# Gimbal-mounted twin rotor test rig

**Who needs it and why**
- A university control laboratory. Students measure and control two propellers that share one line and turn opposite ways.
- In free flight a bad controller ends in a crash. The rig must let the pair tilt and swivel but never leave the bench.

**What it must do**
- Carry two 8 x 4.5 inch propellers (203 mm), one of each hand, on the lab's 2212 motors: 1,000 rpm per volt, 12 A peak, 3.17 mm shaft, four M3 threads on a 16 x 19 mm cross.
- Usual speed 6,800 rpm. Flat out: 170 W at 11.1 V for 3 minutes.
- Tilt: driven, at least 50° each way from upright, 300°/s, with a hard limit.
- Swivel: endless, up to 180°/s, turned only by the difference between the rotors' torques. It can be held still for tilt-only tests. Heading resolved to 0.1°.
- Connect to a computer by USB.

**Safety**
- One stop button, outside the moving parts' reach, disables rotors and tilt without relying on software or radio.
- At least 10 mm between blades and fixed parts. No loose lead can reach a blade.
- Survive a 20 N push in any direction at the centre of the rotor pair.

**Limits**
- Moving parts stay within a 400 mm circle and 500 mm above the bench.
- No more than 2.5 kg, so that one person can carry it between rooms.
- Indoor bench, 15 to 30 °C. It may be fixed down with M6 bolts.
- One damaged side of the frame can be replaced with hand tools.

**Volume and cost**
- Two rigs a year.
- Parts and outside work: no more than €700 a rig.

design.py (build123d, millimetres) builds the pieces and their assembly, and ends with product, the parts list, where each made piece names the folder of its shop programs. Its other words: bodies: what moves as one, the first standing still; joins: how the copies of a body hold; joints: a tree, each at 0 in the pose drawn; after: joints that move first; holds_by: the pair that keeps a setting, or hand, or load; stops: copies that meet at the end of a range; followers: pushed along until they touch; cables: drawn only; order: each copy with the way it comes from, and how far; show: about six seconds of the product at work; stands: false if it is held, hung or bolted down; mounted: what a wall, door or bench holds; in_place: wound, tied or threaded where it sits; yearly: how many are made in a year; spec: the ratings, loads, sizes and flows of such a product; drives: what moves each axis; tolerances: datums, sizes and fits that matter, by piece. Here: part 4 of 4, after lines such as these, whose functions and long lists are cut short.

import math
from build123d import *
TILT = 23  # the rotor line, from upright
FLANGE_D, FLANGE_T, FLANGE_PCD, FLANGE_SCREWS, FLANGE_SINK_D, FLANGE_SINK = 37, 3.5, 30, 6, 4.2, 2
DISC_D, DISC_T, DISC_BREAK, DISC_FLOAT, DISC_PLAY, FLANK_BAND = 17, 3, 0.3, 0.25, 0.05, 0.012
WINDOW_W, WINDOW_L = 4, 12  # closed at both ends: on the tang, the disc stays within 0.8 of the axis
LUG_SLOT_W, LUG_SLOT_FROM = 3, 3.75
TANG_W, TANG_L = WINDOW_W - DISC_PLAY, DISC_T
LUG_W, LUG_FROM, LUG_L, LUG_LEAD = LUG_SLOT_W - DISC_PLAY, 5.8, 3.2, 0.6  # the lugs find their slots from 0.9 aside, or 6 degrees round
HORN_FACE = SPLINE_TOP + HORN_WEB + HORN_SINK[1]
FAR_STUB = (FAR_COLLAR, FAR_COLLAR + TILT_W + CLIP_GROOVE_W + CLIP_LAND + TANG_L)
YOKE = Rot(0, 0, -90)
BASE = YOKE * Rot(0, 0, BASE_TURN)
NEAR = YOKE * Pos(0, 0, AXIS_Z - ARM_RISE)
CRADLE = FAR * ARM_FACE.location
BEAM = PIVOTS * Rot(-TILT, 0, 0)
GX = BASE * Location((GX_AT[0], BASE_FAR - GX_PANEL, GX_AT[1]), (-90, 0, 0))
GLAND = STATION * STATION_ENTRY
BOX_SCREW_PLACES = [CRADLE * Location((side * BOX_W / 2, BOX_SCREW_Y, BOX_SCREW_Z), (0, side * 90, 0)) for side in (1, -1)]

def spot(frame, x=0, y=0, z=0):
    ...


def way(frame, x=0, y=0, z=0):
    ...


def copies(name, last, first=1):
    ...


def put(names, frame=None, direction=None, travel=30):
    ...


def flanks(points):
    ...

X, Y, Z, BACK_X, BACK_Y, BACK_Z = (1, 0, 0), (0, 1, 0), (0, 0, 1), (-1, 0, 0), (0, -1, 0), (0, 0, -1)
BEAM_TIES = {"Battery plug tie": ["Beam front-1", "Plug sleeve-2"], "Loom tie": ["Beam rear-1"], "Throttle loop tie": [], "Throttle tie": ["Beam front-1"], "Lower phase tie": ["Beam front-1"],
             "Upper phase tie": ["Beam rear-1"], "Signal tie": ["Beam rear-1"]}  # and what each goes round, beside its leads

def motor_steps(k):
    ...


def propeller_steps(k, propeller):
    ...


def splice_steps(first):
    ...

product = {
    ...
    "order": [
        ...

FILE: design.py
        {"group": "beam", "steps": [
            put("Beam rear-1"), put(copies("Beam insert", 2), BEAM, Y), put("Sensor foam pad-1", BEAM, BACK_Y), put("Inertial sensor-1", BEAM, BACK_Y),
            {"group": "near stub", "steps": [put("Near stub-1"), put("Cross pin-1", BEAM, Y), put("Stop pin-1", BEAM, BACK_Z)]}, put("@near stub", BEAM, BACK_Y),
            {"group": "far stub", "steps": [put("Far stub-1"), put("Cross pin-2", BEAM, Y)]}, put("@far stub", BEAM, BACK_Y),
            put(copies("Control board spacer", 2), BEAM, Y), put("Control board-1", BEAM, Y), put(copies("Control board screw", 2), BEAM, Y),
            {"put": ["Inner board band-1", "Outer board band-1"], "in_place": "wound"},
            put("Beam front-1", BEAM, BACK_Y), put(copies("Beam washer", 4), BEAM, BACK_Y), put(copies("Beam bolt", 4), BEAM, BACK_Y, 40),
            put(copies("Beam washer", 8, 5), BEAM, Y), put(copies("Beam nut", 4), BEAM, Y),
            *motor_steps(1), *motor_steps(2),
            put(copies("Motor rod", 4), BEAM, Z, 90), put(copies("Rod nut", 4), BEAM, Z, 50), put(copies("Rod nut", 8, 5), BEAM, BACK_Z, 50),
            put("Speed controller-1", BEAM, BACK_Y), put("Speed controller-2", BEAM, Y), {"put": ["Controller cable tie-1"], "in_place": "tied"},
            put(copies("Battery foam pad", 2), BEAM, Z, 40), put("Battery-1", BEAM, Z, 40), {"put": ["Inner battery band-1", "Outer battery band-1"], "in_place": "wound"}]},
        {"put": ["@beam"], "path": [way(BEAM, 20), way(YOKE, z=150)]},

        {"group": "near arm", "steps": [put("Near arm-1"), put(copies("Flange insert", FLANGE_SCREWS), NEAR, X), put(["Tilt bearing outer ring-1", "Tilt bearing inner ring-1"], NEAR, X)]},
        put("@near arm", NEAR, X),
        *splice_steps(1),
        *[put(names, NEAR, X) for names in ("Stub circlip-1", "Pivot flange-1", copies("Flange screw", FLANGE_SCREWS))],
        {"group": "cradle", "steps": [put("Servo cradle-1"), put("Cradle insert-1", CRADLE, X), put("Cradle insert-2", CRADLE, BACK_X),
                                      put(["Tilt servo case-1", "Tilt servo output-1"], CRADLE, Z, 40), put(copies("Servo screw", 2), CRADLE, Z, 40),
                                      put("Servo horn-1", CRADLE, BACK_Z), put("Horn screw-1", CRADLE, BACK_Z)]},
        *[put(names, CRADLE, Z, 40) for names in ("Stub circlip-2", "Coupling disc-1", "@cradle", copies("Cradle screw", 2), "Pivot box-1")],
        *[put(f"{name}-{k + 1}", place, Z) for k, place in enumerate(BOX_SCREW_PLACES) for name in ("Box washer", "Box screw")],
        put(["Servo lead plug-1", "Servo lead socket-1"], YOKE, BACK_Y),
        {"put": ["Yoke cable tie-1", "Arm cable tie-1"], "in_place": "tied"},
        *[put(name, BEAM, Z) for name in ("Fuse-1", "Lead splice-1", *copies("Phase plug", 3)[::-1])], put(copies("Phase plug", 6, 4), BEAM, BACK_Z),
        *[put(names, BEAM, BACK_Y, 60) for names in ("Balance plug-1", ["Power plug-1", *copies("Plug sleeve", 2)], "Power plug-2")],
        {"put": [f"{name}-1" for name in BEAM_TIES] + copies("Stop loop tie", 2), "in_place": "tied"},
        put([f"Emergency stop {part}-1" for part in ("box", "lid", "body", "head", "contacts")], BASE, Z), put("Stop lead gland-1", GLAND, Z), put("Stop lead plug-1", GX, Z),
        *propeller_steps(1, "Upper propeller-1"), *propeller_steps(2, "Lower propeller-1"),
    ],
    "show": [
        {"move": {"upper rotor": 1080, "lower rotor": -1080, "tilt": TILT}, "seconds": 1.2},
        {"move": {"upper rotor": 2880, "lower rotor": -2520, "tilt": TILT + 45, "yaw": -90}, "seconds": 1.6},
        {"move": {"upper rotor": 4680, "lower rotor": -5040, "tilt": TILT - 50, "yaw": 110}, "seconds": 2.2},
        {"move": {"upper rotor": 6480, "lower rotor": -6480, "tilt": 0, "yaw": 0}, "seconds": 1.5},
    ],
    # The coupling's flanks are finished to slip gauges, so that each slide keeps some play.
    "tolerances": {
        "Coupling disc": flanks([(side * WINDOW_W / 2, 0, DISC_T / 2) for side in (1, -1)] + [(LUG_FROM + 1, side * LUG_SLOT_W / 2, DISC_T / 2) for side in (1, -1)]),
        "Far stub": flanks([(side * TANG_W / 2, 0, FAR_STUB[1] - TANG_L / 2) for side in (1, -1)]),
        "Servo horn": flanks([(LUG_FROM + 1, side * LUG_W / 2, HORN_FACE + LUG_L / 2) for side in (1, -1)]),
    },
    "stands": False,
    "mounted": ["Base plate-1"],
    "spec": {
        "grams": 1850,
        "volts": 11.1, "watts": 170, "run_hours": 0.05, "rpm": 6800,  # power and time flat out; the usual speed
        "loads": [{"on": "Motor plate-1", "newtons": 20, "way": way(BEAM, *direction), "at": spot(BEAM)} for direction in (X, Y, Z)],
    },
}
